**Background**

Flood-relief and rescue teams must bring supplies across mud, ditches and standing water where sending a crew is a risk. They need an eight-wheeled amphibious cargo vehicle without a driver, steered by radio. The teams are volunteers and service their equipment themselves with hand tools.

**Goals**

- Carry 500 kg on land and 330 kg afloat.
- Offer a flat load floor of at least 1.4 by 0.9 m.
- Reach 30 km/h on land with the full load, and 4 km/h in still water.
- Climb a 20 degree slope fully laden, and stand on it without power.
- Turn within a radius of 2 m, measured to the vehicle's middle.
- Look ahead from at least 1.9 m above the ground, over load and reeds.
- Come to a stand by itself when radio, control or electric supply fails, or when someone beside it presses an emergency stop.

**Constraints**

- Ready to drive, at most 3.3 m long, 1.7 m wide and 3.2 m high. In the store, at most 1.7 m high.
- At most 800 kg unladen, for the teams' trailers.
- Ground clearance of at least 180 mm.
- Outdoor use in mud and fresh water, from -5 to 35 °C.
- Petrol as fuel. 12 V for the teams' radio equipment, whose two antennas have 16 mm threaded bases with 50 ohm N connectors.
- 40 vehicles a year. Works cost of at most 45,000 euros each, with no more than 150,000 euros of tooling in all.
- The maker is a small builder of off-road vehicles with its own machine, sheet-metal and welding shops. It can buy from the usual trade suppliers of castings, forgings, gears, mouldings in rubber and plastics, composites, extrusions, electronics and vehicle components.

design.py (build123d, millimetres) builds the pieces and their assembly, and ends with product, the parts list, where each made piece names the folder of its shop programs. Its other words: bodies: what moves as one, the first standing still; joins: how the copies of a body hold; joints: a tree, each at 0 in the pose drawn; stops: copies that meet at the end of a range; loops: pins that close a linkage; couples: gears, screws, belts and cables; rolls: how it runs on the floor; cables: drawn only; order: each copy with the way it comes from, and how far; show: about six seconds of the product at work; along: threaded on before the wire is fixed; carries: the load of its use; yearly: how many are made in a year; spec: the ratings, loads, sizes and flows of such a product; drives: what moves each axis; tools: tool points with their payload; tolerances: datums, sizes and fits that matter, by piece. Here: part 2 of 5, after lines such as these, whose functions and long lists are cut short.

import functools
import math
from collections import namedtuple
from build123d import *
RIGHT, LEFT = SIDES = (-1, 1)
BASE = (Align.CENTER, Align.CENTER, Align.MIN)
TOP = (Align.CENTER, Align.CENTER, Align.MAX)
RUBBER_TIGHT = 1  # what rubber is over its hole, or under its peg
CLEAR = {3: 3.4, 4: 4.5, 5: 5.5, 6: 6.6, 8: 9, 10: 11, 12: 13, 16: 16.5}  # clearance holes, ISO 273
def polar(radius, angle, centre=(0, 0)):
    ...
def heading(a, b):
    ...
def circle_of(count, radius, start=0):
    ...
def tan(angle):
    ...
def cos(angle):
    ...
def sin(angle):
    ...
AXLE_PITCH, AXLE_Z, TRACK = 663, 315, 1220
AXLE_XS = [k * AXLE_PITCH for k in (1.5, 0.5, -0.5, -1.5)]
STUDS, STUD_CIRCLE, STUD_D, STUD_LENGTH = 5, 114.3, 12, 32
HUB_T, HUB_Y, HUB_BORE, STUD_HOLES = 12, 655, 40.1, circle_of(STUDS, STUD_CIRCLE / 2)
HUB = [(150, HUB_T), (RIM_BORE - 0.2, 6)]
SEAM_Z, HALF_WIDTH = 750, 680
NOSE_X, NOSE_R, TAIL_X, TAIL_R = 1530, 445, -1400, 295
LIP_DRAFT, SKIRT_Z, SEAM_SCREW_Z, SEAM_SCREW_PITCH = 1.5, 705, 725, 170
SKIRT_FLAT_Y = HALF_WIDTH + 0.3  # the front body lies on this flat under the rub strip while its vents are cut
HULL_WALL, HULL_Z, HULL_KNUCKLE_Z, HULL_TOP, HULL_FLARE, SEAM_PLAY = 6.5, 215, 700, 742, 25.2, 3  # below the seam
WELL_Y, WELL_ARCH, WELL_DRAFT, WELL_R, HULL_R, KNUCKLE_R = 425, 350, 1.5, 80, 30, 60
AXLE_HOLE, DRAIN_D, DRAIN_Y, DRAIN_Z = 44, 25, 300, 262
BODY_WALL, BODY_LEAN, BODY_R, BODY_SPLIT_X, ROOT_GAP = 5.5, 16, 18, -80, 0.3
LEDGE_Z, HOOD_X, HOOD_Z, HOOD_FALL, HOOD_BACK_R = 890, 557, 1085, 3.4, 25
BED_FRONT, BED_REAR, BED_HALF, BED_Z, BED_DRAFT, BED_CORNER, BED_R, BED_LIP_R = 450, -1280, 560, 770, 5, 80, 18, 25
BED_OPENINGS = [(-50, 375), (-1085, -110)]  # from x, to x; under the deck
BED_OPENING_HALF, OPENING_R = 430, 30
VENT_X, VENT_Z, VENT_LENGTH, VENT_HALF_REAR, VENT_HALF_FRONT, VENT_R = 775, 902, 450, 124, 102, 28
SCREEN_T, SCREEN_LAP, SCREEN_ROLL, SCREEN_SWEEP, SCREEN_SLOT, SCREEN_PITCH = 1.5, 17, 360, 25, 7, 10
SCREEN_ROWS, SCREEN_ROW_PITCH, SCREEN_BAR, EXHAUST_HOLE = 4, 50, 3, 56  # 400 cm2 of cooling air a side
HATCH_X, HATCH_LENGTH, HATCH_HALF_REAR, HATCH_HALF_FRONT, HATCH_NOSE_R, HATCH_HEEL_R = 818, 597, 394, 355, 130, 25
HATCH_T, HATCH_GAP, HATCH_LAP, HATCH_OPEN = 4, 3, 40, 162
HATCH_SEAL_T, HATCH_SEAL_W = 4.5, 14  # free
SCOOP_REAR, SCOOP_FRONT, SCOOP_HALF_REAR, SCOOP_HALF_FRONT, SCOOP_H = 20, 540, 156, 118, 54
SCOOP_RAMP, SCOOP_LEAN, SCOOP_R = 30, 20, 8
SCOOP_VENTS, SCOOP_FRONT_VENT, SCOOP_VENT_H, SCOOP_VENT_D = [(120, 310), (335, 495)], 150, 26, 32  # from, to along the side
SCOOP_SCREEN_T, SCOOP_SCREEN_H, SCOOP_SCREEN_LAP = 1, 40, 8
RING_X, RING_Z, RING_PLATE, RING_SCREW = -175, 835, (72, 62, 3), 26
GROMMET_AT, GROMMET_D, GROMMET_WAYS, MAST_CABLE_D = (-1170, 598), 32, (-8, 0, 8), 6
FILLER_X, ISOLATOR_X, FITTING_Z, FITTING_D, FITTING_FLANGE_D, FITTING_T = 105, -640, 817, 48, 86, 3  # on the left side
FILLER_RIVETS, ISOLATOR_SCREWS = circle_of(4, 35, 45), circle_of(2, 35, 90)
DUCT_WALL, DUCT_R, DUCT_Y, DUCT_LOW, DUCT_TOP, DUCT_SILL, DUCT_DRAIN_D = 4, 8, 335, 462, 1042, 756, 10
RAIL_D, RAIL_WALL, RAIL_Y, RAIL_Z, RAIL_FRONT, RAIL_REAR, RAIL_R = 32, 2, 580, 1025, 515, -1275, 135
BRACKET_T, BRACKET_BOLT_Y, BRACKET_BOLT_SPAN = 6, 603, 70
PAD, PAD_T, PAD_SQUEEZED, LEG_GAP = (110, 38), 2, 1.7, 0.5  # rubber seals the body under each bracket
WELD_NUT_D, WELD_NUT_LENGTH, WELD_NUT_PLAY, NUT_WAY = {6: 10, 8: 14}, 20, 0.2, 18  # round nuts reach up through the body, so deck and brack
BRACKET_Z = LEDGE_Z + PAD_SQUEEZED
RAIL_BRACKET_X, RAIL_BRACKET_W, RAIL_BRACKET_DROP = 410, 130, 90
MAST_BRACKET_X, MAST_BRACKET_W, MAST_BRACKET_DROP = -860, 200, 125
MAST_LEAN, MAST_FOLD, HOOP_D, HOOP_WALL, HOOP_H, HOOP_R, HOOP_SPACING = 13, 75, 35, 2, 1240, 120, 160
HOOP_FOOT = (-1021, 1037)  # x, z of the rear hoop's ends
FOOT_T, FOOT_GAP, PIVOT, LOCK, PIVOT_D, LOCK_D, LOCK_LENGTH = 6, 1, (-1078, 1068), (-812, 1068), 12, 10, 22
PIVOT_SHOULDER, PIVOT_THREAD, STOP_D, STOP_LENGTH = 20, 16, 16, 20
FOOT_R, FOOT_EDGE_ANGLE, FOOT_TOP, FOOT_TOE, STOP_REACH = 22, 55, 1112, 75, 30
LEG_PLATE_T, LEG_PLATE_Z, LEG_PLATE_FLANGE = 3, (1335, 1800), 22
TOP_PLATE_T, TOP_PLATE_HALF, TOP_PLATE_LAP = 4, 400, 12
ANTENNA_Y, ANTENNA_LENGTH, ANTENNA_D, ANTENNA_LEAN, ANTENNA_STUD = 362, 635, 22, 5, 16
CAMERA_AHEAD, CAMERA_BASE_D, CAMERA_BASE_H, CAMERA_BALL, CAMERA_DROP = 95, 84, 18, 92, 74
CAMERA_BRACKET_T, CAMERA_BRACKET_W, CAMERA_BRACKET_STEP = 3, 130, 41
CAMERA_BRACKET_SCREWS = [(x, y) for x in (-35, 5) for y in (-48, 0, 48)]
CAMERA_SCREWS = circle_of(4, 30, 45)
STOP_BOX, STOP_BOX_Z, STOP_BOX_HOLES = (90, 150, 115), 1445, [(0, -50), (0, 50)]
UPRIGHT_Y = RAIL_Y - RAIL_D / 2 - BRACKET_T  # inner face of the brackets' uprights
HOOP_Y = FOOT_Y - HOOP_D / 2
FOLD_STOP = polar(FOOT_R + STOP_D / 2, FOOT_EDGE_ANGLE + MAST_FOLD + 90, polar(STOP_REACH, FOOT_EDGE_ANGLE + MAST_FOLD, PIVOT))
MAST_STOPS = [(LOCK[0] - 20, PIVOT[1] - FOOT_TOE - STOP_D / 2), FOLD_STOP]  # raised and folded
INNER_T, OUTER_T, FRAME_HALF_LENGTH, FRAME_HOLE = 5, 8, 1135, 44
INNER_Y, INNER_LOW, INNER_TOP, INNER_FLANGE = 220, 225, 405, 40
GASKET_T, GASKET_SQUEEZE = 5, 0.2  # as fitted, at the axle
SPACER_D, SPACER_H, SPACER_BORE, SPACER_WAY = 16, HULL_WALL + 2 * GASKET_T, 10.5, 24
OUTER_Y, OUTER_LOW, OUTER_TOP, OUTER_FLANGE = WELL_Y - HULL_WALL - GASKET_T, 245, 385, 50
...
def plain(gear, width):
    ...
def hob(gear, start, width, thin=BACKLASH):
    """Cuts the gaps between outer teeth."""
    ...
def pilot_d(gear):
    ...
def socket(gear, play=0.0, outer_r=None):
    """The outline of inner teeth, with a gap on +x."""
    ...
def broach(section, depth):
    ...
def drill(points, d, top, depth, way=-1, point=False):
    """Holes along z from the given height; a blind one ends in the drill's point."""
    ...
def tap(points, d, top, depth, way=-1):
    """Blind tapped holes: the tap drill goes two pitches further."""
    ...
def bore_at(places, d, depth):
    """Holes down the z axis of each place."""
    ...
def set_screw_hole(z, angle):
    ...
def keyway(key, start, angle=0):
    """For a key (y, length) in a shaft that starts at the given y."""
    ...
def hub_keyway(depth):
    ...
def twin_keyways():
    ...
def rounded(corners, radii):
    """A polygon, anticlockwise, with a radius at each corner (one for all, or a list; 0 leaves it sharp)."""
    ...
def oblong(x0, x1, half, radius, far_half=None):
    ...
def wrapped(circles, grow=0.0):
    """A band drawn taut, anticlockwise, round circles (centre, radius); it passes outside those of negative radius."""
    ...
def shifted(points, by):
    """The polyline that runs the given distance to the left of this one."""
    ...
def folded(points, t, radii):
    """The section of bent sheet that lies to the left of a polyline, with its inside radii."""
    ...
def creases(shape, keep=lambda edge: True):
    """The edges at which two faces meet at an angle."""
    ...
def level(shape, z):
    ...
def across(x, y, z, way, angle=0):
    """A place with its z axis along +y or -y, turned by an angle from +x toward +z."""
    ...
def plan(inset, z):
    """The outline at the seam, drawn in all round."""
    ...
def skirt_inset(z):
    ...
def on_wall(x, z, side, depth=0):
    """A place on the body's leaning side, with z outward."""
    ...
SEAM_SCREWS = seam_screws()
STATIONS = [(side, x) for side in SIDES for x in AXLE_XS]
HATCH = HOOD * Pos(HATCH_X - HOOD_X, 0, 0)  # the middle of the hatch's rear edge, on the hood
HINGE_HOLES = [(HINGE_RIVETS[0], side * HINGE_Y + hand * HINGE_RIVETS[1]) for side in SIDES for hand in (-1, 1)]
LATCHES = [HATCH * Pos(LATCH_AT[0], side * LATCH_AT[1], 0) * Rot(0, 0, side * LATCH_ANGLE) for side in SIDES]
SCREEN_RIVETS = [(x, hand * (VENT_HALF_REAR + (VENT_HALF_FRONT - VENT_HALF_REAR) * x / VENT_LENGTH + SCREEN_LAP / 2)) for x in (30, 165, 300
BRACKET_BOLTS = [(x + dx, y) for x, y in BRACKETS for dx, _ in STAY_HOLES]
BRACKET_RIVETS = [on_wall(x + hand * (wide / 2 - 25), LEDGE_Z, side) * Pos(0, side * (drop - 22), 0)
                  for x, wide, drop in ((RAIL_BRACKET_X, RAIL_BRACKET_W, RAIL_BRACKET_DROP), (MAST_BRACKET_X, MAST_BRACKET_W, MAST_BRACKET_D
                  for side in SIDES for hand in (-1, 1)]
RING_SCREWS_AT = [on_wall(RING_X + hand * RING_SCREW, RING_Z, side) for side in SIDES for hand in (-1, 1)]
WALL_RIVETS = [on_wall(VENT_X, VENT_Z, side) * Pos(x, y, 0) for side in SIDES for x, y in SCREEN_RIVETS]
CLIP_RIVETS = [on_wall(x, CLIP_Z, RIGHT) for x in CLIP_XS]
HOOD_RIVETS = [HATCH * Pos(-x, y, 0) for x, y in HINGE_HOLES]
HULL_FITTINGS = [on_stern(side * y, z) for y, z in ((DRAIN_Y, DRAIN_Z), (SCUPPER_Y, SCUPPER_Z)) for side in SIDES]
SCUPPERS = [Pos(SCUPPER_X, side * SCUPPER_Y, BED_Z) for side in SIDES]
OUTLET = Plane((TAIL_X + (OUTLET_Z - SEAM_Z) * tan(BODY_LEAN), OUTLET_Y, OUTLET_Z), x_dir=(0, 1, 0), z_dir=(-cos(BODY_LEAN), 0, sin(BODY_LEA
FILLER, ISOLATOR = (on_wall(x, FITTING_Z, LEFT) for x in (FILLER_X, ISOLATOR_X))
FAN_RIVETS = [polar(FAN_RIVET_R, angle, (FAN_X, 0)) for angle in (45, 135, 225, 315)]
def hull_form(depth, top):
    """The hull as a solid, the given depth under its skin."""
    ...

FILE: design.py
def hull_holes():
    """(place, diameter): for the axles, their flanges' bolts, the seam screws and the fittings in the stern."""
    axles = [across(x, side * WELL_Y, AXLE_Z, side) for side, x in STATIONS]
    holes = [(axle, AXLE_HOLE) for axle in axles] + [(axle * Pos(bolt), SPACER_WAY) for axle in axles for bolt in OUTER_BOLTS]
    return holes + [(place * Pos(0, 0, -BODY_WALL - SEAM_PLAY - 1), 3.6) for place in SEAM_SCREWS] + [(place, DRAIN_D) for place in HULL_FITTINGS]


def pierce(holes):
    add([place * Solid.make_cylinder(d / 2, 16, Plane.XY.offset(-8)) for place, d in holes], mode=Mode.SUBTRACT)


def make_lower_hull():
    with BuildPart() as hull:
        add(hull_form(0, HULL_TOP))
        add(hull_form(HULL_WALL, HULL_TOP + 10), mode=Mode.SUBTRACT)
        pierce(hull_holes())
    return hull.part


@functools.cache
def body_form(depth, low):
    """Hood, ledge and bed as one solid, the given depth under their skin."""
    knuckle = SEAM_Z - depth * sin((BODY_LEAN + LIP_DRAFT) / 2) / cos((BODY_LEAN - LIP_DRAFT) / 2)
    lean = lambda z: (z - SEAM_Z) * tan(BODY_LEAN) + depth / cos(BODY_LEAN)
    back = HOOD_X - (HOOD_Z - LEDGE_Z) * tan(BODY_LEAN)
    crown, _ = shifted([(NOSE_X + 50, HOOD_Z - (NOSE_X + 50 - HOOD_X) * tan(HOOD_FALL)), (HOOD_X, HOOD_Z), (back, LEDGE_Z), (TAIL_X - 50, LEDGE_Z)], depth)
    side = rounded([*crown, (TAIL_X - 50, low - 5), (NOSE_X + 50, low - 5)], [0, HOOD_BACK_R - depth, BED_R + depth, 0, 0, 0])

    def bed(z):
        out = depth / cos(BED_DRAFT) - (LEDGE_Z - z) * tan(BED_DRAFT)
        return Pos(0, 0, z) * oblong(BED_REAR - out, BED_FRONT + out, BED_HALF + out, BED_CORNER + out)

    with BuildPart() as body:
        loft([plan(skirt_inset(low) + depth / cos(LIP_DRAFT), low), plan(lean(knuckle), knuckle), plan(lean(HOOD_Z + 10), HOOD_Z + 10)], ruled=True)
        fillet(level(body.part, knuckle), 20 - depth)
        extrude(Plane.XZ * side, HALF_WIDTH + 50, both=True, mode=Mode.INTERSECT)
        fillet(creases(body.part, lambda edge: edge.center().Z > SEAM_Z + 50), BODY_R - depth)
        loft([bed(BED_Z - depth), bed(LEDGE_Z + 5)], ruled=True, mode=Mode.SUBTRACT)
        fillet(creases(body.part, lambda edge: abs(edge.center().Z - BED_Z + depth) < 0.1), BED_R + depth)
        fillet(creases(body.part, lambda edge: abs(edge.center().Z - LEDGE_Z + depth) < 0.1), BED_LIP_R - depth)
    return body.part


def hatch_outline(inset=0):
    heel = max(HATCH_HEEL_R - inset, 10)
    return oblong(inset, HATCH_LENGTH - inset, HATCH_HALF_REAR - inset, [heel, HATCH_NOSE_R - inset, HATCH_NOSE_R - inset, heel], HATCH_HALF_FRONT - inset)


def vent_place(side):
    """The side openings are cut square to the far skirt, on which the body then lies."""
    return Plane(on_wall(VENT_X, VENT_Z, side).position, x_dir=(1, 0, 0), z_dir=(0, side, 0)).location


def vent_outline():
    return oblong(0, VENT_LENGTH, VENT_HALF_REAR * cos(BODY_LEAN), VENT_R, VENT_HALF_FRONT * cos(BODY_LEAN))


def bed_opening(k):
    return Pos(0, 0, BED_Z) * oblong(*BED_OPENINGS[k], BED_OPENING_HALF, OPENING_R)


def body_holes(way):
    """(place, diameter) of the drilled holes ahead of (1) or behind (-1) the joint of the two bodies."""
    holes = [(place, 5.5) for place in SEAM_SCREWS] + [(place, 6.2) for place in BRACKET_RIVETS] + [(place, 4.1) for place in WALL_RIVETS + HOOD_RIVETS + CLIP_RIVETS]
    holes += [(place, CLEAR[6]) for place in RING_SCREWS_AT] + [(place, DRAIN_D) for place in (*SCUPPERS, OUTLET)]
    holes += [(place, FITTING_D + 0.5) for place in (FILLER, ISOLATOR)] + [(FILLER * Pos(at), 4.1) for at in FILLER_RIVETS] + [(ISOLATOR * Pos(at), CLEAR[6]) for at in ISOLATOR_SCREWS]
    holes += [(Pos(x, y, LEDGE_Z), NUT_WAY) for x, y in BRACKET_BOLTS] + [(Pos(x, y, BED_Z), NUT_WAY) for x, y in DECK_SCREWS]
    holes += [(Pos(GROMMET_AT[0], side * GROMMET_AT[1], LEDGE_Z), GROMMET_D) for side in SIDES] + [(latch, 10) for latch in LATCHES]
    return [(place, d) for place, d in holes if way * (place.position.X - BODY_SPLIT_X) > 0]


def body_shell(way):
    """The two bodies butt, and are extrusion-welded along their joint."""
    with BuildPart() as shell:
        add(body_form(0, SKIRT_Z))
        add(body_form(BODY_WALL, SKIRT_Z - 10), mode=Mode.SUBTRACT)
        split(bisect_by=Plane.YZ.offset(BODY_SPLIT_X - ROOT_GAP * (way < 0)), keep=Keep.TOP if way > 0 else Keep.BOTTOM)
        pierce(body_holes(way))
    return shell.part


def make_front_body():
    with BuildPart() as body:
        add(body_shell(1))
        extrude(Pos(HATCH.position) * hatch_outline(HATCH_LAP), 50, both=True, mode=Mode.SUBTRACT)
        extrude(bed_opening(0), 10, both=True, mode=Mode.SUBTRACT)
        for side in SIDES:
            extrude(vent_place(side) * vent_outline(), 80, both=True, mode=Mode.SUBTRACT)
            split(bisect_by=Plane((0, side * SKIRT_FLAT_Y, 0), z_dir=(0, -side, 0)))
    return body.part


def make_rear_body():
    with BuildPart() as body:
        add(body_shell(-1))
        extrude(bed_opening(1), 10, both=True, mode=Mode.SUBTRACT)
    return body.part


LEFT_SCREEN = on_wall(VENT_X, VENT_Z, LEFT, BODY_WALL)
TAILPIPE_KNEE = (Pos(ENGINE_X, TAILPIPE_RUN, CRANK_Z) * Pos(SILENCER_OUTLET)).position
EXHAUST_AT = Plane(LEFT_SCREEN).to_local_coords(TAILPIPE_KNEE)  # the tailpipe's knee, as the left screen sees it


def side_screen(side):
    """Lies behind the opening in the hood's side; its front end is rolled to the nose. Air comes in on the right, and leaves with the exhaust on the left."""
    flat = NOSE_X - NOSE_R - VENT_X
    with BuildPart() as screen:
        with BuildSketch(Plane.XZ):
            with BuildLine():
                Line((-SCREEN_LAP, 0), (flat, 0))
                JernArc((flat, 0), (1, 0), SCREEN_ROLL, -SCREEN_SWEEP)
                offset(amount=SCREEN_T, side=Side.RIGHT, closed=True)
            make_face()
        extrude(amount=200, both=True)
        blank = oblong(-SCREEN_LAP, VENT_LENGTH + 3 * SCREEN_LAP, VENT_HALF_REAR + SCREEN_LAP, VENT_R, VENT_HALF_FRONT + SCREEN_LAP)
        extrude(blank, 60, both=True, mode=Mode.INTERSECT)
        drill(SCREEN_RIVETS, 4.1, 0, SCREEN_T)
        slots = [(x, (k - (SCREEN_ROWS - 1) / 2) * SCREEN_ROW_PITCH) for x in range(SCREEN_PITCH, flat, SCREEN_PITCH) for k in range(SCREEN_ROWS)]
        if side == LEFT:
            slots = [(x, y) for x, y in slots if abs(x - EXHAUST_AT.X) > EXHAUST_HOLE / 2 + SCREEN_SLOT or abs(y - EXHAUST_AT.Y) > (EXHAUST_HOLE + SCREEN_ROW_PITCH) / 2 + SCREEN_BAR]
            slots = [(x, y) for x, y in slots if all(abs(x - u) > SCREEN_SLOT + 1 or abs(y - v) > SCREEN_ROW_PITCH / 2 for u, v in FAN_RIVETS)]
            drill([(EXHAUST_AT.X, EXHAUST_AT.Y)], EXHAUST_HOLE, 0, SCREEN_T)
            drill(FAN_RIVETS, 4.1, 0, SCREEN_T)
        with Locations(*slots):
            Box(SCREEN_SLOT, SCREEN_ROW_PITCH - SCREEN_BAR, 4 * SCREEN_T, mode=Mode.SUBTRACT)
    return screen.part


def make_right_side_screen():
    return side_screen(RIGHT)


def make_left_side_screen():
    return side_screen(LEFT)


DUCT_MOUTH = on_wall(VENT_X, VENT_Z, RIGHT, BODY_WALL + SCREEN_T)
DUCT_SPOUT = across(ENGINE_X, -DUCT_Y, CRANK_Z + BLOWER_Z, 1)
DUCT_DRAIN = Pos(ENGINE_X, -DUCT_Y - 40, DUCT_LOW) * Rot(180, 0, 0)


def duct_form(depth):
    """From the right screen over the wheel well and down to the engine's blower, the given depth under its skin."""
    def inset(corners):
        return rounded(shifted([corners[-1], *corners, corners[0]], depth)[0][1:-1], 0)

    wall = lambda z: (DUCT_MOUTH.position.Y + (z - DUCT_MOUTH.position.Z) * tan(BODY_LEAN), z)
    rear, front, leg = VENT_X - SCREEN_LAP, NOSE_X - NOSE_R + DUCT_R, BLOWER_D / 2 + 20
    section = [wall(DUCT_SILL), (-475, 695), (-416, 620), (-416, DUCT_LOW - 20), (-DUCT_Y, DUCT_LOW - 20), (-DUCT_Y, 860), (-480, DUCT_TOP + 20), wall(DUCT_TOP + 20)]
    side = [(rear, 660), (ENGINE_X - leg, DUCT_LOW), (ENGINE_X + leg, DUCT_LOW), (ENGINE_X + leg, 650), (front, 725), (front, DUCT_TOP), (rear, DUCT_TOP)]
    with BuildPart() as duct:
        extrude(Plane.YZ * inset(section), NOSE_X, dir=(1, 0, 0))
        extrude(Plane.XZ * inset(side), HALF_WIDTH, dir=(0, -1, 0), mode=Mode.INTERSECT)
        fillet(duct.edges(), DUCT_R - depth)
    return duct.part


def duct_mouth():
    return oblong(3, SCREEN_RIVETS[-1][0], VENT_HALF_REAR - 12, 12, VENT_HALF_FRONT - 2)


def duct_holes():
    return [(DUCT_MOUTH * Pos(at), 4.1) for at in SCREEN_RIVETS] + [(DUCT_DRAIN, DUCT_DRAIN_D)]


def make_air_duct():
    """The engine's blower draws only outside air through it, and so drives the hot air out of the left screen and the scoop."""
    with BuildPart() as duct:
        add(duct_form(0))
        add(duct_form(DUCT_WALL), mode=Mode.SUBTRACT)
        extrude(DUCT_MOUTH * duct_mouth(), DUCT_WALL + 1, both=True, mode=Mode.SUBTRACT)
        bore_at([DUCT_SPOUT], BLOWER_D, DUCT_WALL + 1)
        for place, d in duct_holes():
            bore_at([place], d, DUCT_WALL + 1)
    return duct.part


SCOOP_TAPER = heading((SCOOP_REAR, SCOOP_HALF_FRONT), (SCOOP_FRONT, SCOOP_HALF_REAR))
# the scoop's walls at half height, with z outward: right, left, front
SCOOP_WALLS = [Plane(foot, x_dir=along, z_dir=(*polar(cos(SCOOP_LEAN), facing), sin(SCOOP_LEAN))).location * Pos(0, up * SCOOP_H / 2 / cos(SCOOP_LEAN), 0)
               for foot, along, facing, up in [*[((SCOOP_REAR, side * SCOOP_HALF_REAR, 0), (*polar(1, -side * SCOOP_TAPER), 0), side * (90 - SCOOP_TAPER), -side) for side in SIDES],
                                               ((SCOOP_FRONT, 0, 0), (0, 1, 0), 0, 1)]]
SCOOP_OPENINGS = [[(a - SCOOP_REAR, b - SCOOP_REAR) for a, b in SCOOP_VENTS]] * 2 + [[(-SCOOP_FRONT_VENT / 2, SCOOP_FRONT_VENT / 2)]]


def scoop_slots():
    """The level slots in the scoop's walls: the middles of their round ends, and the way out."""
    for wall, openings in zip(SCOOP_WALLS, SCOOP_OPENINGS):
        out = Vector(wall.z_axis.direction.X, wall.z_axis.direction.Y).normalized()
        for a, b in openings:
            yield *[(wall * Pos(x, 0, 0)).position + out for x in (a + SCOOP_VENT_D / 2, b - SCOOP_VENT_D / 2)], out


def hatch_form(depth, margin):
    """The scoop on a slab, the given depth under the hatch's skin, which lies at z = 0."""
    with BuildPart() as form:
        with Locations((HATCH_LENGTH / 2, 0, SCOOP_H - depth)):
            Box(HATCH_LENGTH + 50, 500, SCOOP_H + 5, align=TOP)
        for wall in [*map(Plane, SCOOP_WALLS), Plane((SCOOP_REAR, 0, 0), z_dir=(-sin(SCOOP_RAMP), 0, cos(SCOOP_RAMP)))]:
            split(bisect_by=wall.offset(-depth), keep=Keep.BOTTOM)
        fillet([edge for edge in form.edges() if edge.center().Z > 0], SCOOP_R - depth)
        with Locations((HATCH_LENGTH / 2, 0, -depth)):
            Box(HATCH_LENGTH + 2 * margin, 2 * (HATCH_HALF_REAR + margin), 20, align=TOP)
        fillet(form.faces().filter_by(Plane.XY).sort_by(Axis.Z)[1].inner_wires()[0].edges(), 2 + depth)
    return form.part


def make_hatch():
    with BuildPart() as hatch:
        add(hatch_form(0, 10))
        add(hatch_form(HATCH_T, 20), mode=Mode.SUBTRACT)
        extrude(hatch_outline(), 2 * SCOOP_H, both=True, mode=Mode.INTERSECT)
        for start, end, out in scoop_slots():
            half = ((end - start).length + SCOOP_VENT_D) / 2
            slot = Plane(start / 2 + end / 2, x_dir=out, z_dir=(0, 0, 1)) * oblong(-SCOOP_VENT_D / 2, SCOOP_VENT_D, half, [SCOOP_VENT_D / 2, 0, 0, SCOOP_VENT_D / 2])
            extrude(slot, SCOOP_VENT_H / 2, both=True, mode=Mode.SUBTRACT)
        drill(HINGE_HOLES, 4.1, 0, HATCH_T)
    return hatch.part


def scoop_screen(openings):
    with BuildPart() as screen:
        with BuildSketch():
            add(oblong(openings[0][0] - SCOOP_SCREEN_LAP, openings[-1][1] + SCOOP_SCREEN_LAP, SCOOP_SCREEN_H / 2, 3))
            for a, b in openings:
                with Locations(((a + b) / 2, 0)), GridLocations(SCREEN_PITCH, 0, int(b - a) // SCREEN_PITCH - 1, 1):
                    Rectangle(SCREEN_SLOT, SCOOP_VENT_H - 2, mode=Mode.SUBTRACT)
        extrude(amount=-SCOOP_SCREEN_T)
    return screen.part


def make_scoop_side_screen():
    return scoop_screen(SCOOP_OPENINGS[0])


def make_scoop_front_screen():
    return scoop_screen(SCOOP_OPENINGS[2])


def make_hatch_seal():
    with BuildPart() as seal:
        extrude(hatch_outline(24) - hatch_outline(24 + HATCH_SEAL_W), HATCH_SEAL_T)
    return seal.part


def make_deck():
    with BuildPart() as deck:
        extrude(oblong(DECK_REAR, DECK_FRONT, DECK_HALF, DECK_R), DECK_T)
        drill(DECK_SCREWS, CLEAR[6], DECK_T, DECK_T)
    return deck.part


def make_ring_backing_plate():
    """Spreads a lashing ring's pull over the inside of the body"""
    long, wide, t = RING_PLATE
    with BuildPart() as plate:
        extrude(oblong(-long / 2, long / 2, wide / 2, 10), -t)
        drill([(hand * RING_SCREW, 0) for hand in (-1, 1)], CLEAR[6], 0, t)
    return plate.part


# ================================================================ bed rail and mast
def swept_tube(corners, radius, d, wall):
    with BuildPart() as tube:
        with BuildLine() as path:
            FilletPolyline(*corners, radius=radius)
        with BuildSketch(Plane(corners[0], z_dir=Vector(corners[1]) - Vector(corners[0]))):
            Circle(d / 2)
            Circle(d / 2 - wall, mode=Mode.SUBTRACT)
        sweep(path=path.line)
    return tube.part


RAIL_PATH = [(RAIL_FRONT, -RAIL_Y, 0), (RAIL_REAR, -RAIL_Y, 0), (RAIL_REAR, RAIL_Y, 0), (RAIL_FRONT, RAIL_Y, 0)]
HOOP_PATH = [(0, -HOOP_Y, 0), (0, -HOOP_Y, HOOP_H), (0, HOOP_Y, HOOP_H), (0, HOOP_Y, 0)]
TAILPIPE_PATH = [(0, 0, 0), (0, TAILPIPE_RUN, 0), (0, *polar(round(-EXHAUST_AT.Z), TAILPIPE_BEND, (TAILPIPE_RUN, 0)))]


def make_bed_rail():
    return swept_tube(RAIL_PATH, RAIL_R, RAIL_D, RAIL_WALL)


def make_mast_hoop():
    return swept_tube(HOOP_PATH, HOOP_R, HOOP_D, HOOP_WALL)


def bracket_section(top, drop):
    """Down from the rail, out over the ledge and down the body's side, as (y, z)."""
    shoulder = (HALF_WIDTH - (BRACKET_Z - SEAM_Z) * tan(BODY_LEAN) + LEG_GAP / cos(BODY_LEAN), BRACKET_Z)
    return Plane.YZ * folded([(UPRIGHT_Y, top), (UPRIGHT_Y, BRACKET_Z), shoulder, polar(drop, BODY_LEAN - 90, shoulder)], BRACKET_T, [BRACKET_T + 4, BODY_R - 2])


def make_rail_bracket():
    with BuildPart() as bracket:
        extrude(bracket_section(RAIL_Z + 12, RAIL_BRACKET_DROP), RAIL_BRACKET_W / 2, both=True)
        fillet(bracket.edges().filter_by(lambda edge: abs(edge.length - BRACKET_T) < 0.01), 14)
        drill([(hand * BRACKET_BOLT_SPAN / 2, BRACKET_BOLT_Y) for hand in (-1, 1)], CLEAR[8], BRACKET_Z + BRACKET_T, BRACKET_T)
        bore_at([Pos(-RAIL_BRACKET_X, 0, 0) * place for place in BRACKET_RIVETS[2:4]], 6.2, 10)
    return bracket.part


def make_bracket_pad():
    with BuildPart() as pad:
        with BuildSketch():
            RectangleRounded(*PAD, 6)
            with Locations(*STAY_HOLES):
                Circle(WELD_NUT_D[8] / 2, mode=Mode.SUBTRACT)
        extrude(amount=PAD_T)
    return pad.part


def mast_bracket(side):
    rear, front, top = FOLD_STOP[0] - 20, MAST_BRACKET_X + MAST_BRACKET_W / 2, PIVOT[1] + 28
    heel = MAST_BRACKET_X - MAST_BRACKET_W / 2
    blank = [(heel, SEAM_Z), (front, SEAM_Z), (front, top), (rear, top), (rear, RAIL_Z - 20), (heel, LEDGE_Z + 45)]
    with BuildPart() as bracket:
        extrude(Pos(rear, 0, 0) * bracket_section(top, MAST_BRACKET_DROP), front - rear, dir=(1, 0, 0))
        extrude(Plane.XZ * rounded(blank, [0, 0, 20, 15, 20, 20]), -2 * HALF_WIDTH, mode=Mode.INTERSECT)
        fillet(bracket.edges().filter_by(lambda edge: abs(edge.length - BRACKET_T) < 0.01 and edge.center().Z < LEDGE_Z - 50), 14)
        drill(BRACKET_BOLTS[6:], CLEAR[8], BRACKET_Z + BRACKET_T, BRACKET_T)
        bore_at(BRACKET_RIVETS[6:], 6.2, 10)
        for (x, z), d in ((PIVOT, PIVOT_D + 0.2), (LOCK, LOCK_D + 0.3), *[(stop, STOP_D + 0.1) for stop in MAST_STOPS]):
            bore_at([across(x, UPRIGHT_Y, z, 1)], d, 10)
        if side == RIGHT:
            mirror(about=Plane.XZ, mode=Mode.REPLACE)
    return bracket.part


def make_left_mast_bracket():
    return mast_bracket(LEFT)


def make_right_mast_bracket():
    return mast_bracket(RIGHT)


def make_mast_foot():
    """About its pivot. The slanted edge meets the stop pin when the mast lies folded."""
    heel, toe, top = polar(FOOT_R, FOOT_EDGE_ANGLE + 90), LOCK[0] - PIVOT[0] + FOOT_R, FOOT_TOP - PIVOT[1]
    slant = lambda z: (heel[0] + (z - heel[1]) / tan(FOOT_EDGE_ANGLE), z)
    with BuildPart() as foot:
        extrude(rounded([slant(-FOOT_R), (25, -FOOT_R), (80, -FOOT_TOE), (toe, -FOOT_TOE), (toe, top), slant(top)], [FOOT_R, 10, 10, 20, 20, 3]), FOOT_T / 2, both=True)
        drill([(0, 0)], PIVOT_D + 0.2, FOOT_T / 2, FOOT_T)
        drill([(LOCK[0] - PIVOT[0], LOCK[1] - PIVOT[1])], LOCK_D + 0.3, FOOT_T / 2, FOOT_T)
    return foot.part


def leg_middle(z):
    """x midway between the two hoops."""
    return HOOP_FOOT[0] + HOOP_SPACING / 2 - (z - HOOP_FOOT[1]) * tan(MAST_LEAN)


STOP_BOX_PLACE = across(leg_middle(STOP_BOX_Z), -HOOP_Y + LEG_PLATE_T, STOP_BOX_Z, 1, MAST_LEAN)


def leg_plate(side):
    low, high = LEG_PLATE_Z
    half = HOOP_SPACING / 2 - HOOP_D / 2 / cos(MAST_LEAN)
    section = [(HOOP_Y + LEG_PLATE_FLANGE, high), (HOOP_Y - LEG_PLATE_T, high), (HOOP_Y - LEG_PLATE_T, low), (HOOP_Y + LEG_PLATE_FLANGE, low)]
    web = [(leg_middle(z) + hand * half, z) for z, hand in ((low + 8, -1), (low + 8, 1), (high - 8, 1), (high - 8, -1))]
    blank = [(web[0][0] + 1, low), (web[1][0] - 1, low), (web[1][0] - 1, low + 7), *web[1:3], (web[2][0] - 3, high - 7), (web[2][0] - 3, high),
             (web[3][0] + 1, high), (web[3][0] + 1, high - 7), web[3], web[0], (web[0][0] + 3, low + 7)]
    blank[0] = (blank[-1][0], low)
    with BuildPart() as plate:
        extrude(Plane.YZ * folded(section, LEG_PLATE_T, LEG_PLATE_T), NOSE_X, both=True)
        extrude(Plane.XZ * rounded(blank, 0), -2 * HALF_WIDTH, mode=Mode.INTERSECT)
        if side == RIGHT:
            mirror(about=Plane.XZ, mode=Mode.REPLACE)
            bore_at([STOP_BOX_PLACE * Pos(hole) for hole in STOP_BOX_HOLES], CLEAR[6], 10)
    return plate.part


def make_left_leg_plate():
    return leg_plate(LEFT)


def make_right_leg_plate():
    return leg_plate(RIGHT)


def make_mast_top_plate():
    reach = HOOP_SPACING / 2 + TOP_PLATE_LAP
    with BuildPart() as plate:
        extrude(oblong(-reach, reach, TOP_PLATE_HALF, 10), TOP_PLATE_T)
        drill([(0, side * ANTENNA_Y) for side in SIDES], CLEAR[ANTENNA_STUD], TOP_PLATE_T, TOP_PLATE_T)
        drill(CAMERA_BRACKET_SCREWS, CLEAR[6], TOP_PLATE_T, TOP_PLATE_T)
    return plate.part


def make_camera_bracket():
    """Screwed under the top plate; it steps down and reaches forward under the front crossbar."""
    section = [(CAMERA_AHEAD + 45, -CAMERA_BRACKET_STEP), (35, -CAMERA_BRACKET_STEP), (35, 0), (-50, 0)]
    with BuildPart() as bracket:
        extrude(Plane.XZ * folded(section, CAMERA_BRACKET_T, CAMERA_BRACKET_T), CAMERA_BRACKET_W / 2, both=True)
        extrude(oblong(-50, section[0][0], CAMERA_BRACKET_W / 2, [6, 45, 45, 6]), -60, mode=Mode.INTERSECT)
        drill(CAMERA_BRACKET_SCREWS, CLEAR[6], 0, CAMERA_BRACKET_T)
        drill([(CAMERA_AHEAD + x, y) for x, y in CAMERA_SCREWS], CLEAR[4], -CAMERA_BRACKET_STEP, CAMERA_BRACKET_T)
    return bracket.part


# ================================================================ frame
def frame_rail(t, low, top, flange, windows, window_size, holes, jack):
    """An angle, with the web's outer face at y = 0 and the flange turned inward; the axles lie at z = 0. Turned end for end it serves the other side."""
    with BuildPart() as rail:
        extrude(Plane.YZ * folded([(0, low - AXLE_Z), (0, top - AXLE_Z), (-flange, top - AXLE_Z)], t, t), FRAME_HALF_LENGTH, both=True)
        with BuildSketch(Plane.XZ):
            with Locations(*[(x, 0) for x in AXLE_XS]):
                Circle(FRAME_HOLE / 2)
                for points, d in holes:
                    with Locations(*points):
                        Circle(d / 2)
            with Locations(*[(x, 0) for x in windows]):
                SlotOverall(*window_size)
            for x, z, _, travel in TENSIONERS:
                with Locations(*[(hand * x, z + (travel - 2) / 2 - AXLE_Z) for hand in (-1, 1)]):
                    SlotCenterToCenter(travel + 2, SLIPPER_BAR_D + SLIPPER_BAR_PLAY, rotation=90)
        extrude(amount=t, mode=Mode.SUBTRACT)
        drill([(hand * at.x, jack) for at in TENSIONERS for hand in (-1, 1)], CLEAR[JACK_D], top - AXLE_Z, t)
    return rail.part

def make_outer_rail():
    return frame_rail(OUTER_T, OUTER_LOW, OUTER_TOP, OUTER_FLANGE, OUTER_WINDOWS, (130, 70), [(OUTER_BOLTS, CLEAR[10])], JACK_YS[1] - OUTER_Y)


def make_inner_rail():
    holes = [(FLANGE_BOLTS, CLEAR[10]), (OUTER_BOLTS, DRIVER_HOLE)]
    with BuildPart() as rail:
        add(frame_rail(INNER_T, INNER_LOW, INNER_TOP, INNER_FLANGE, INNER_WINDOWS, (120, 80), holes, JACK_YS[0] - INNER_Y))
        with BuildSketch(Plane.XZ):
            with Locations(*[(x, CROSS_RAISED.get(x, 0)) for x in CROSS_XS]):
                RectangleRounded(TUBE + 0.4, CROSS_H + 0.4, TUBE_R)
            with Locations(*[(x, CROSS_TIE_RAISED) for x in CROSS_TIE_XS]):
                RectangleRounded(TUBE + 0.4, TUBE + 0.4, TUBE_R)
            with Locations(*[(hand * SENSOR_X, SENSOR_Z - AXLE_Z) for hand in (-1, 1)]):
                Circle(SENSOR_THREAD / 2)
        extrude(amount=INNER_T, mode=Mode.SUBTRACT)
    return rail.part


def box_tube(long, high=TUBE):
    """Along y, about its middle."""
    with BuildPart() as tube:
        with BuildSketch(Plane.XZ):
            RectangleRounded(TUBE, high, TUBE_R)
            RectangleRounded(TUBE - 2 * TUBE_WALL, high - 2 * TUBE_WALL, TUBE_R - TUBE_WALL, mode=Mode.SUBTRACT)
        extrude(amount=long / 2, both=True)
    return tube.part


CROSS_LENGTH, TIE_LENGTH, POST_LENGTH = 2 * (OUTER_Y - OUTER_T), 2 * (INNER_Y - INNER_T), BEAM_Z - TUBE / 2 - OUTER_TOP
BEAM_HOLES = [(0, y) for _, y in DECK_SCREWS[:2]]
PUMP_HOLES = [(0, side * PUMP_SCREW_Y) for side in SIDES]


def make_cross_member():
    with BuildPart() as member:
        add(box_tube(CROSS_LENGTH, CROSS_H))
        drill(PUMP_HOLES, WELD_NUT_D[6] + WELD_NUT_PLAY, CROSS_H / 2, TUBE_WALL)
    return member.part


def make_cross_tie():
    return box_tube(CROSS_LENGTH)


def make_frame_tie():
    return box_tube(TIE_LENGTH, CROSS_H)


def make_deck_post():
    return box_tube(POST_LENGTH)


def make_deck_beam():
    with BuildPart() as beam:
        add(box_tube(2 * BEAM_HALF))
        drill(BEAM_HOLES, WELD_NUT_D[6] + WELD_NUT_PLAY, TUBE / 2, TUBE_WALL)
    return beam.part


def make_bracket_stay():
    return box_tube(STAY_LENGTH)


def make_stay_plate():
    """Caps a stay on the end of a deck beam, and takes a bracket's bolts under the ledge."""
    with BuildPart() as plate:
        extrude(oblong(-STAY_PLATE[0] / 2, STAY_PLATE[0] / 2, STAY_PLATE[1] / 2, 6), STAY_T)
        drill(STAY_HOLES, WELD_NUT_D[8] + WELD_NUT_PLAY, STAY_T, STAY_T)
    return plate.part


def make_output_bracket():
    """Carries the far end of an output shaft, about which it is drawn."""
    foot = OUTER_TOP - GEARBOX_Z
    with BuildPart() as bracket:
        extrude(rounded([(-OUTPUT_BRACKET_W / 2, foot), (OUTPUT_BRACKET_W / 2, foot), (OUTPUT_BRACKET_W / 2, 45), (-OUTPUT_BRACKET_W / 2, 45)], [0, 0, 30, 30]), OUTPUT_BRACKET_T / 2, both=True)
        drill([(0, 0)], FRAME_HOLE, OUTPUT_BRACKET_T / 2, OUTPUT_BRACKET_T)
        drill(FLANGE_BOLTS, CLEAR[10], OUTPUT_BRACKET_T / 2, OUTPUT_BRACKET_T)
    return bracket.part


MOUNT_HOLES = [(0, GEARBOX_Z + z - TIE_TOP) for z in LUG_ZS]


def make_gearbox_mount():
    with BuildPart() as mount:
        extrude(Rot(0, 0, 90) * oblong(0, MOUNT_HOLES[0][1] + 17, TUBE / 2, [0, 10, 10, 0]), MOUNT_T / 2, both=True)
        drill(MOUNT_HOLES, 10, MOUNT_T / 2, MOUNT_T)
    return mount.part


def make_engine_plate():
    with BuildPart() as plate:
        with BuildSketch():
            RectangleRounded(ENGINE_PLATE_LENGTH, 2 * (INNER_Y - 14), 20)
            with Locations((0, -15)):
                RectangleRounded(180, 190, 30, mode=Mode.SUBTRACT)
        extrude(amount=ENGINE_PLATE_T)
        drill(ENGINE_BOLTS, 10, ENGINE_PLATE_T, ENGINE_PLATE_T)
    return plate.part


def lug_screws(unit):
    (x, y), (_, wide, _) = unit
    return [(x, y + hand * (wide / 2 + LUG_OUT)) for hand in (-1, 1)]


def strap_screws(x, y, long):
    return [(x + hand * (long / 2 + STRAP_T + STRAP_FOOT - 11), y) for hand in (-1, 1)]


TANK_SCREWS = [at for side in SIDES for at in strap_screws(TANK_X, side * TANK_STRAP_Y, TANK[0])]
BATTERY_SCREWS = [at for side in SIDES for at in strap_screws(BATTERY_X, side * BATTERY_Y, BATTERY[0])]
BRAKE_SCREWS = [(x + dx, face + dy) for x in BRAKE_XS for face, feet in ((BRAKE_ACTUATOR_Y, BRAKE_FEET), (MASTER_Y, MASTER_FEET)) for dx, dy in feet]
UNIT_SCREWS = [at for unit in (JUNCTION, DUMP_VALVE, FUSE_BOX, COMPUTER, CONTROLLER) for at in lug_screws(unit)]
TRAY_SCREWS = {x: [(hx, hy) for hx, hy in TANK_SCREWS + BATTERY_SCREWS + BRAKE_SCREWS + UNIT_SCREWS if abs(hx - x) < TRAY_LENGTH / 2] for x in (MID_TRAY_X, REAR_TRAY_X)}


def tray(x, windows):
    with BuildPart() as plate:
        with BuildSketch():
            RectangleRounded(TRAY_LENGTH, 2 * TRAY_HALF, 20)
            with Locations(*[(wx - x, wy) for wx, wy in windows]):
                Circle(45, mode=Mode.SUBTRACT)
        extrude(amount=TRAY_T)
        drill([(hx - x, hy) for hx, hy in TRAY_SCREWS[x]], CLINCH_D, TRAY_T, TRAY_T)
        drill([(at.x - x, side * JACK_YS[0]) for at in TENSIONERS for side in SIDES if abs(at.x - x) < TRAY_LENGTH / 2], CLEAR[JACK_D], TRAY_T, TRAY_T)
    return plate.part


def make_middle_tray():
    return tray(MID_TRAY_X, [(TANK_X, y) for y in (-280, -100, 0, 100, 280)])


def make_rear_tray():
    return tray(REAR_TRAY_X, [(x, side * BATTERY_Y) for x in (BATTERY_X, COMPUTER[0][0]) for side in SIDES])


# ================================================================ axles and chains
def stub_axle(steps):
    with BuildPart() as axle:
        turn(steps)
        hob(DRIVE_SPLINE, steps[0][1], steps[1][1])
        tap([(0, 0)], END_BOLT, 0, END_TAP, 1)
    return axle.part


def make_axle():
    return stub_axle(AXLE)


def make_end_axle():
    return stub_axle(END_AXLE)


def make_wheel_hub():
    with BuildPart() as hub:
        turn(HUB, HUB_BORE)
        drill(STUD_HOLES, STUD_D, HUB_T, HUB_T)
    return hub.part


def hull_flange(steps, bore):
    """Its bolts clamp its four spacers on the frame; the hull lies between two gaskets round them."""
    with BuildPart() as flange:
        turn(steps, bore)
        with BuildSketch():
            Circle(OUTER_FLANGE_D)
            with Locations(*OUTER_BOLTS):
                Circle(SPACER_D / 2, mode=Mode.SUBTRACT)
        extrude(amount=SPACER_H, mode=Mode.SUBTRACT)
        drill(OUTER_BOLTS, SPACER_BORE, SPACER_H, SPACER_H)
        drill(OUTER_BOLTS, 10, steps[0][1], OUTER_FLANGE_T)
    return flange.part


def make_outer_bearing_flange():
    return hull_flange(OUTER_FLANGE_STEPS, OUTER_FLANGE_BORE)


def make_axle_extension():
    return hull_flange(EXTENSION, EXTENSION_BORE)


def make_flange_gasket():
    """A wedge that takes up the draft of the hull's wall; it is thickest on +x, and drawn before it is squeezed."""
    free = 1 / (1 - GASKET_SQUEEZE)
    with BuildPart() as gasket:
        with BuildSketch():
            Circle(OUTER_FLANGE_D / 2)
            Circle(OUTER_FLANGE_BORE[0][0] / 2, mode=Mode.SUBTRACT)
            with Locations(*OUTER_BOLTS):
                Circle((SPACER_D - RUBBER_TIGHT) / 2, mode=Mode.SUBTRACT)
        extrude(amount=2 * GASKET_T, taper=2)
        split(bisect_by=Plane((0, 0, free * GASKET_T), z_dir=(-free * tan(WELL_DRAFT), 0, 1)), keep=Keep.BOTTOM)
    return gasket.part


SEAT_R, SEAT_OPEN, FLANK_LENGTH = ROLLER_D / 2 + 0.15, 57, 9


def tooth_gap(teeth):
    """The roller's seat on +x and its two flanks: flank's end, seat's end, bottom, seat's end, flank's end."""
    roller = (pitch_r(teeth), 0)
    ends = {hand: polar(SEAT_R, 180 - hand * SEAT_OPEN, roller) for hand in (-1, 1)}
    tips = {hand: polar(FLANK_LENGTH, hand * (90 - SEAT_OPEN), ends[hand]) for hand in (-1, 1)}
    return [tips[-1], ends[-1], (roller[0] - SEAT_R, 0), ends[1], tips[1]]


def sprocket(steps, teeth, windows):
    gap, rim = tooth_gap(teeth), length(steps[:-1])
    with BuildPart() as wheel:
        turn(steps, pilot_d(DRIVE_SPLINE) - 0.2)
        with BuildSketch(mode=Mode.PRIVATE) as one:
            with BuildLine():
                ThreePointArc(*gap[1:4])
                Polyline(gap[3], gap[4], (gap[4][0] + 5, 0), gap[0], gap[1])
            make_face()
        for k in range(teeth):
            broach(Rot(0, 0, 360 * k / teeth) * one.face(), rim)
        if windows:
            drill(windows, DRIVER_HOLE, rim, rim)
        broach(socket(DRIVE_SPLINE), length(steps))
        set_screw_hole(length(steps) - SET_SCREW_BACK, 0)
    return wheel.part


def make_axle_sprocket():
    return sprocket(AXLE_SPROCKETS[1], AXLE_TEETH, SPROCKET_WINDOWS)


def make_double_axle_sprocket():
    return sprocket(AXLE_SPROCKETS[2], AXLE_TEETH, SPROCKET_WINDOWS)


def make_output_sprocket():
    return sprocket(OUTPUT_SPROCKETS[1], OUTPUT_TEETH, [])


def make_double_output_sprocket():
    return sprocket(OUTPUT_SPROCKETS[2], OUTPUT_TEETH, [])


SLIPPER_BORE, SLIPPER_SCREW = SLIPPER_BAR_D + 0.1, Pos(0, -SLIPPER_UNDER, 0) * Rot(90, 0, 0)
JACK_SEATS = [Pos(SLIPPER_BAR_D / 2, 0, y - SLIPPER_BAR_Y) * Rot(0, 90, 0) for y in JACK_YS]


def make_tensioner_slipper():
    """Lifts the chain's lower run; drawn about its bar."""
    with BuildPart() as slipper:
        with BuildSketch():
            with Locations((0, -SLIPPER_UNDER)):
                Rectangle(SLIPPER_LENGTH, SLIPPER_UNDER + SLIPPER_CROWN + 1, align=(Align.CENTER, Align.MIN))
            with Locations((0, SLIPPER_CROWN - SLIPPER_R)):
                Circle(SLIPPER_R, mode=Mode.INTERSECT)
            Circle(SLIPPER_BORE / 2, mode=Mode.SUBTRACT)
        extrude(amount=SLIPPER_T / 2, both=True)
        bore_at([SLIPPER_SCREW], SET_SCREW, SLIPPER_UNDER)
    return slipper.part


def make_tensioner_bar():
    with BuildPart() as bar:
        turn(SLIPPER_BAR)
        bore_at(JACK_SEATS, JACK_D, SLIPPER_BAR_D + 1)
    return bar.part


# ================================================================ gearbox: gears and shafts
def dog_windows(start):
    with BuildSketch() as windows:
        for angle in range(start, start + 360, 120):
            SlotArc(Edge.make_three_point_arc(*[polar(DOG_R, angle + k * DOG_SWEEP / 2) for k in range(3)]), DOG_WINDOW)
    return windows.sketch


def loose_gear(gear, width, start):
    """Runs on a needle cage; the sleeve's dogs drop into the windows in its face at z = 0, and drive at their ends."""
    with BuildPart() as wheel:
        turn(plain(gear, width), LOOSE_BORE)
        hob(gear, 0, width)
        broach(dog_windows(start), DOG_DEPTH)
    return wheel.part


DOGS_DRIVING, DOGS_FREE = 0, -DOG_SWEEP // 2


def make_forward_pinion():
    return loose_gear(FORWARD_PINION, FORWARD_W, DOGS_DRIVING)


def make_reverse_pinion():
    return loose_gear(REVERSE_PINION, DRUM_W, DOGS_FREE)


def make_high_range_pinion():
    return loose_gear(HIGH_PINION, RANGE_W, DOGS_DRIVING)


def make_low_range_pinion():
    return loose_gear(LOW_PINION, RANGE_W, DOGS_FREE)


def make_reverse_idler():
    with BuildPart() as wheel:
        turn(plain(REVERSE_IDLER, DRUM_W), LOOSE_BORE)
        hob(REVERSE_IDLER, 0, DRUM_W)
    return wheel.part


def make_idler_pin():
    with BuildPart() as pin:
        turn(IDLER_PIN)
    return pin.part


def make_forward_wheel():
    with BuildPart() as wheel:
        turn(FORWARD_WHEEL_STEPS, KEYED_BORE)
        hob(FORWARD_WHEEL, FORWARD_WHEEL_STEPS[0][1], FORWARD_W)
        hub_keyway(length(FORWARD_WHEEL_STEPS))
    return wheel.part


def make_drum_pinion():
    with BuildPart() as wheel:
        turn(DRUM_PINION_STEPS, KEYED_BORE)
        hob(DRUM_PINION, DRUM_PINION_STEPS[0][1], DRUM_W)
        hub_keyway(length(DRUM_PINION_STEPS))
    return wheel.part


def make_input_shaft():
    with BuildPart() as shaft:
        turn(INPUT_SHAFT)
        hob(SPLINE, length(INPUT_SHAFT[:2]), SLEEVE_ROOM)
        keyway(PULLEY_KEY, END_SEAT_Y)
        tap([(0, 0)], END_BOLT, length(INPUT_SHAFT), END_TAP)
    return shaft.part


def make_layshaft():
    with BuildPart() as shaft:
        turn(LAYSHAFT)
        hob(SPLINE, length(LAYSHAFT[:2]), SLEEVE_ROOM)
        keyway(LAY_KEY, LAY_END_Y)
    return shaft.part


def make_dog_sleeve():
    with BuildPart() as sleeve:
        turn(SLEEVE, pilot_d(SPLINE) - 0.2)
        broach(socket(SPLINE), length(SLEEVE))
        drill(circle_of(3, DOG_R), DOG_SEAT, length(SLEEVE), length(SLEEVE))
    return sleeve.part


def make_shift_fork():
    """About the sleeve's axis, with its rod on +x."""
    with BuildPart() as fork:
        with BuildSketch():
            add(Face(wrapped([((0, 0), FORK_R), ((FORK_REACH, 0), FORK_BOSS_R)])))
            Circle(FORK_GAP / 2, mode=Mode.SUBTRACT)
            Rectangle(FORK_R, FORK_GAP, align=(Align.MAX, Align.CENTER), mode=Mode.SUBTRACT)
            with Locations((-10, 0)):
                Rectangle(FORK_R, 3 * FORK_R, align=(Align.MAX, Align.CENTER), mode=Mode.SUBTRACT)
            with Locations((FORK_REACH, 0)):
                Circle(ROD_D / 2 + 0.1, mode=Mode.SUBTRACT)
        extrude(amount=FORK_T / 2, both=True)
    return fork.part


def make_shift_rod():
    with BuildPart() as rod:
        turn(SHIFT_ROD)
        tap([(0, 0)], 6, 0, ROD_TAP, 1)
    return rod.part


def make_differential_case():
    with BuildPart() as case:
        turn(DIFF_CASE, DIFF_CASE_BORE)
        hob(HIGH_WHEEL, DIFF_CASE[0][1], RANGE_W)
        drill(DIFF_PINS, DIFF_JOURNAL_BORE, length(DIFF_CASE), RANGE_W)
        drill(DIFF_OIL_WAYS, DIFF_OIL_WAY_D, length(DIFF_CASE), RANGE_W)
        tap(DIFF_SCREWS, 5, 0, DIFF_TAP, 1)
        drill(DIFF_DOWELS, DIFF_DOWEL_D, 0, DIFF_DOWEL_DEPTH, 1, point=True)
    return case.part


def make_differential_cover():
    with BuildPart() as cover:
        turn(plain(LOW_WHEEL, RANGE_W), DIFF_BUSH_BORE)
        hob(LOW_WHEEL, 0, RANGE_W)
        for holes, d in ((DIFF_PINS, DIFF_JOURNAL_BORE), (DIFF_OIL_WAYS, DIFF_OIL_WAY_D), (DIFF_SCREWS, CLEAR[5]), (DIFF_DOWELS, DIFF_DOWEL_D + 0.2)):
            drill(holes, d, RANGE_W, RANGE_W)
    return cover.part


def make_differential_planet():
    with BuildPart() as planet:
        turn(DIFF_PLANET_STEPS)
        hob(DIFF_PLANET, length(DIFF_PLANET_STEPS[:2]), DIFF_PLANET_STEPS[2][1])
    return planet.part


def make_steering_shaft():
    with BuildPart() as shaft:
        turn(STEERING_SHAFT)
        hob(DIFF_SUN, STEERING_SHAFT[0][1], STEERING_SHAFT[1][1])
        for key in (PINION_KEY, DISC_KEY):
            for angle in TWIN_KEYS:
                keyway(key, PLAY, angle)
    return shaft.part


def make_steering_pinion():
    with BuildPart() as wheel:
        turn(STEER_PINION_STEPS, KEYED_BORE)
        hob(STEER_PINION, STEER_PINION_STEPS[0][1], STEER_W)
        broach(twin_keyways(), length(STEER_PINION_STEPS))
    return wheel.part


def sun_seat():
    return socket(SUN, outer_r=SUN_SEAT_D / 2 + 0.05)


def make_sun_wheel():
    with BuildPart() as wheel:
        turn(SUN_WHEEL_STEPS, pilot_d(SUN) - 0.2)
        hob(SUN_WHEEL, length(SUN_WHEEL_STEPS[:2]), STEER_W)
        broach(sun_seat(), length(SUN_WHEEL_STEPS))
        drill(SUN_WHEEL_WINDOWS, SUN_WHEEL_WINDOW_D, length(SUN_WHEEL_STEPS), STEER_W)
    return wheel.part


def make_sun_gear():
    """Its teeth run on, turned down, as the spline of the sun wheel."""
    with BuildPart() as sun:
        turn(SUN_STEPS, SUN_BORE)
        hob(SUN, 0, length(SUN_STEPS))
    return sun.part


def make_planet_gear():
    with BuildPart() as planet:
        turn(plain(PLANET, PLANET_W), PLANET_BORE)
        hob(PLANET, 0, PLANET_W)
    return planet.part


def make_planet_pin():
    with BuildPart() as pin:
        turn(PLANET_PIN)
    return pin.part


def make_planet_carrier():
    with BuildPart() as carrier:
        turn(CARRIER, pilot_d(SPLINE) - 0.2)
        broach(socket(SPLINE), length(CARRIER))
        drill(PLANET_PINS, PLANET_PIN_SEAT, length(CARRIER[:2]), CARRIER[1][1])
    return carrier.part


OUTPUT_SPLINES = {1: SPLINE, 6: DRIVE_SPLINE}  # by step


def make_output_shaft():
    with BuildPart() as shaft:
        turn(OUTPUT_SHAFT)
        for k, spline in OUTPUT_SPLINES.items():
            hob(spline, length(OUTPUT_SHAFT[:k]), OUTPUT_SHAFT[k][1])
    return shaft.part


RING_SCREW_SETS = {side: [(x, -side * y) for x, y in RING_SCREWS] for side in SIDES}  # as (x, z) in the vehicle


def make_drum_web():
    with BuildPart() as web:
        turn(WEB, WEB_BORE)
        drill(WEB_WINDOWS, WEB_WINDOW_D, length(WEB), length(WEB))
        drill(RING_SCREW_SETS[RIGHT] + RING_SCREW_SETS[LEFT], 6, length(WEB), length(WEB))
    return web.part


def make_drum_cover():
    with BuildPart() as cover:
        turn(DRUM_COVER, DRUM_COVER_BORE)
        drill(RING_SCREWS, CLEAR[6], length(DRUM_COVER[:2]), DRUM_COVER[1][1])
    return cover.part


def ring_gear(steps, bore, outer):
    with BuildPart() as ring:
        turn(steps, bore)
        broach(socket(RING, BACKLASH), RING_LENGTH)
        drill(RING_SCREWS, CLEAR[6], RING_LENGTH, RING_LENGTH)
        if outer:
            hob(outer, RING_LENGTH - DRUM_W, DRUM_W)
    return ring.part


def make_right_ring_gear():
    return ring_gear(RIGHT_RING, RIGHT_RING_BORE, None)


def make_left_ring_gear():
    return ring_gear(LEFT_RING, LEFT_RING_BORE, DRUM_WHEEL)


def make_steering_disc():
    with BuildPart() as disc:
        turn(STEERING_DISC, KEYED_BORE)
        broach(twin_keyways(), length(STEERING_DISC))
        set_screw_hole(DISC_SCREW_Z, 90)
    return disc.part


def make_stopping_disc():
    with BuildPart() as disc:
        turn(STOPPING_DISC, pilot_d(DRIVE_SPLINE) - 0.2)
        broach(socket(DRIVE_SPLINE), length(STOPPING_DISC))
        set_screw_hole(DISC_SCREW_Z, 0)
    return disc.part


# ================================================================ gearbox: the cast halves, with z outward from the joint face, which liquid sealant closes
CASE_RING = wrapped(CASE_ROOM, CASE_SCREW_OUT)
CASE_SCREWS = [tuple(CASE_RING @ ((k + 0.35) / CASE_SCREW_COUNT))[:2] for k in range(CASE_SCREW_COUNT)]
CASE_DOWELS = [tuple(CASE_RING @ u)[:2] for u in (0.085, 0.585)]
LUG_HOLES = [(hand * LUG_X, z) for hand in (-1, 1) for z in LUG_ZS]


def seen(points, side):
    """(x, z) of the vehicle in the coordinates of that side's half."""
    return [(x, -side * z) for x, z in points]


def drafted(circles, grow, start, end, side):
    """A prism round circles that narrows toward its end, where it is as given."""
    outline = Face(wrapped(circles, grow + abs(end - start) * tan(CASE_DRAFT)) if len(circles) > 1 else Wire.make_circle(circles[0][1] + grow + abs(end - start) * tan(CASE_DRAFT), Plane((*circles[0][0], 0))))
    outline = outline.mirror(Plane.XZ) if side == LEFT else outline
    outline = outline if outline.normal_at().Z * (end - start) > 0 else -outline
    return extrude(Pos(0, 0, start) * outline, abs(end - start), taper=CASE_DRAFT, mode=Mode.PRIVATE)


def pad_list(side):
    """Solid bosses on the outside as (centre, diameter, top)."""
    return [(at, CALIPER_BOSS_D, y) for at, y in CALIPER_SCREWS] + [(at, PLUG_BOSS_D, PLUG_Y) for at in PLUGS[side]]


def case_rooms(side):
    return [(CASE_ROOM, CASE_FLOOR_Y)] + [(CASE_POCKET, POCKET_Y + 3)] * (side == LEFT)


def case_outside(side, stock=0.0):
    """A half as a solid, with the given stock on the faces that are milled."""
    with BuildPart() as case:
        for circles, floor in case_rooms(side):
            shell = drafted(circles, CASE_WALL, 0, floor + CASE_WALL, side)
            add(shell.fillet(CASE_R + CASE_WALL - 3, level(shell, floor + CASE_WALL)))
        add(drafted(CASE_ROOM, CASE_FLANGE_W, -stock, CASE_FLANGE_T, side))
        add(drafted([(at, LUG_R) for at in (LUG_HOLES[1], LUG_HOLES[3], LUG_HOLES[2], LUG_HOLES[0])], 0, -stock, CASE_FLANGE_T, side))
        for at, d, top in [(at, d, top) for at, d, _, top, _ in CASE_BOSSES[side]] + pad_list(side):
            add(drafted([(at, d / 2)], -stock * tan(CASE_DRAFT), CASE_FLOOR_Y + 2, top + stock, side))
        fillet(case.faces().filter_by(Plane.XY).filter_by_position(Axis.Z, CASE_FLANGE_T - 0.1, CASE_FLANGE_T + 0.1)[0].inner_wires()[0].edges(), 3)
    return case.part


def case_hollow(side, stock=0.0):
    with BuildPart() as hollow:
        for circles, floor in case_rooms(side):
            room = drafted(circles, 0, -stock, floor, side)
            add(room.fillet(CASE_R, level(room, floor)))
        for at, d, face, _, _ in CASE_BOSSES[side]:
            add(drafted([(at, d / 2 - 3)], -stock * tan(CASE_DRAFT), face + 5, face - stock, side), mode=Mode.SUBTRACT)
    return hollow.part


def gearbox_half(side):
    with BuildPart() as case:
        add(case_outside(side))
        add(case_hollow(side), mode=Mode.SUBTRACT)
        for at, _, face, top, bores in CASE_BOSSES[side]:
            for d, to in bores:
                drill(seen([at], side), d, face, to - face, 1)
                if d < 25 and to < top:  # the drill goes further than the reamer
                    drill(seen([at], side), d - 0.2, face, to - face + 1, 1)
        drill(seen(LUG_HOLES, side), CLEAR[10], CASE_FLANGE_T, CASE_FLANGE_T)
        drill(seen(CASE_SCREWS, side), CLEAR[8] if side == LEFT else 8, CASE_FLANGE_T, CASE_FLANGE_T)
        drill(seen(CASE_DOWELS, side), CASE_DOWEL_D + DOWEL_PLAY * (side == LEFT), CASE_FLANGE_T, CASE_FLANGE_T)
        for at, y in CALIPER_SCREWS:
            tap(seen([at], side), CALIPER_SCREW, y, CALIPER_TAP)
        drill(seen(PLUGS[side], side), PLUG_THREAD, PLUG_Y, PLUG_Y - CASE_FLOOR_Y)
        if side == RIGHT:
            drill([RANGE_ROD, DIRECTION_ROD], NOSE_THREAD, ACTUATOR_BOSS_Y, NOSE_TAP)
            drill([RANGE_ROD, DIRECTION_ROD], NOSE_THREAD - 1.5, ACTUATOR_BOSS_Y, NOSE_TAP + 3)
            drill([LAY], CAP_D, CAP_Y, CAP_W)
    return case.part


def make_right_gearbox_half():
    return gearbox_half(RIGHT)

def make_left_gearbox_half():
    return gearbox_half(LEFT)


# ================================================================ tank, straps, exhaust and board
def tank_form(depth):
    long, wide, high = TANK
    with BuildPart() as tank:
        with Locations((0, 0, high / 2)):
            Box(long - 2 * depth, wide - 2 * depth, high - 2 * depth)
        fillet(tank.edges(), TANK_R - depth)
        with Locations(*[(0, side * NECK_Y, high - TANK_R) for side in SIDES]):
            Cylinder(NECK_D / 2 - depth, TANK_R + NECK_H - depth, align=BASE)
        fillet(creases(tank.part, lambda edge: edge.center().Z < high + 1), NECK_R + depth)
        fillet(creases(tank.part), 8 - depth)
    return tank.part


def make_fuel_tank():
    with BuildPart() as tank:
        add(tank_form(0))
        add(tank_form(TANK_WALL), mode=Mode.SUBTRACT)
        drill([(0, side * NECK_Y) for side in SIDES], FILLER_D, TANK[2] + NECK_H, TANK_WALL + 1)
    return tank.part


def hold_down(long, high, radius):
    half = long / 2
    section = [(-half - STRAP_T - STRAP_FOOT, 0), (-half, 0), (-half, high), (half, high), (half, 0), (half + STRAP_T + STRAP_FOOT, 0)]
    with BuildPart() as strap:
        extrude(Plane.XZ * folded(section, STRAP_T, [STRAP_T, radius, radius, STRAP_T]), STRAP_W / 2, both=True)
        drill(strap_screws(0, 0, long), CLEAR[6], STRAP_T, STRAP_T)
    return strap.part


def make_tank_strap():
    return hold_down(TANK[0], TANK[2], TANK_R)
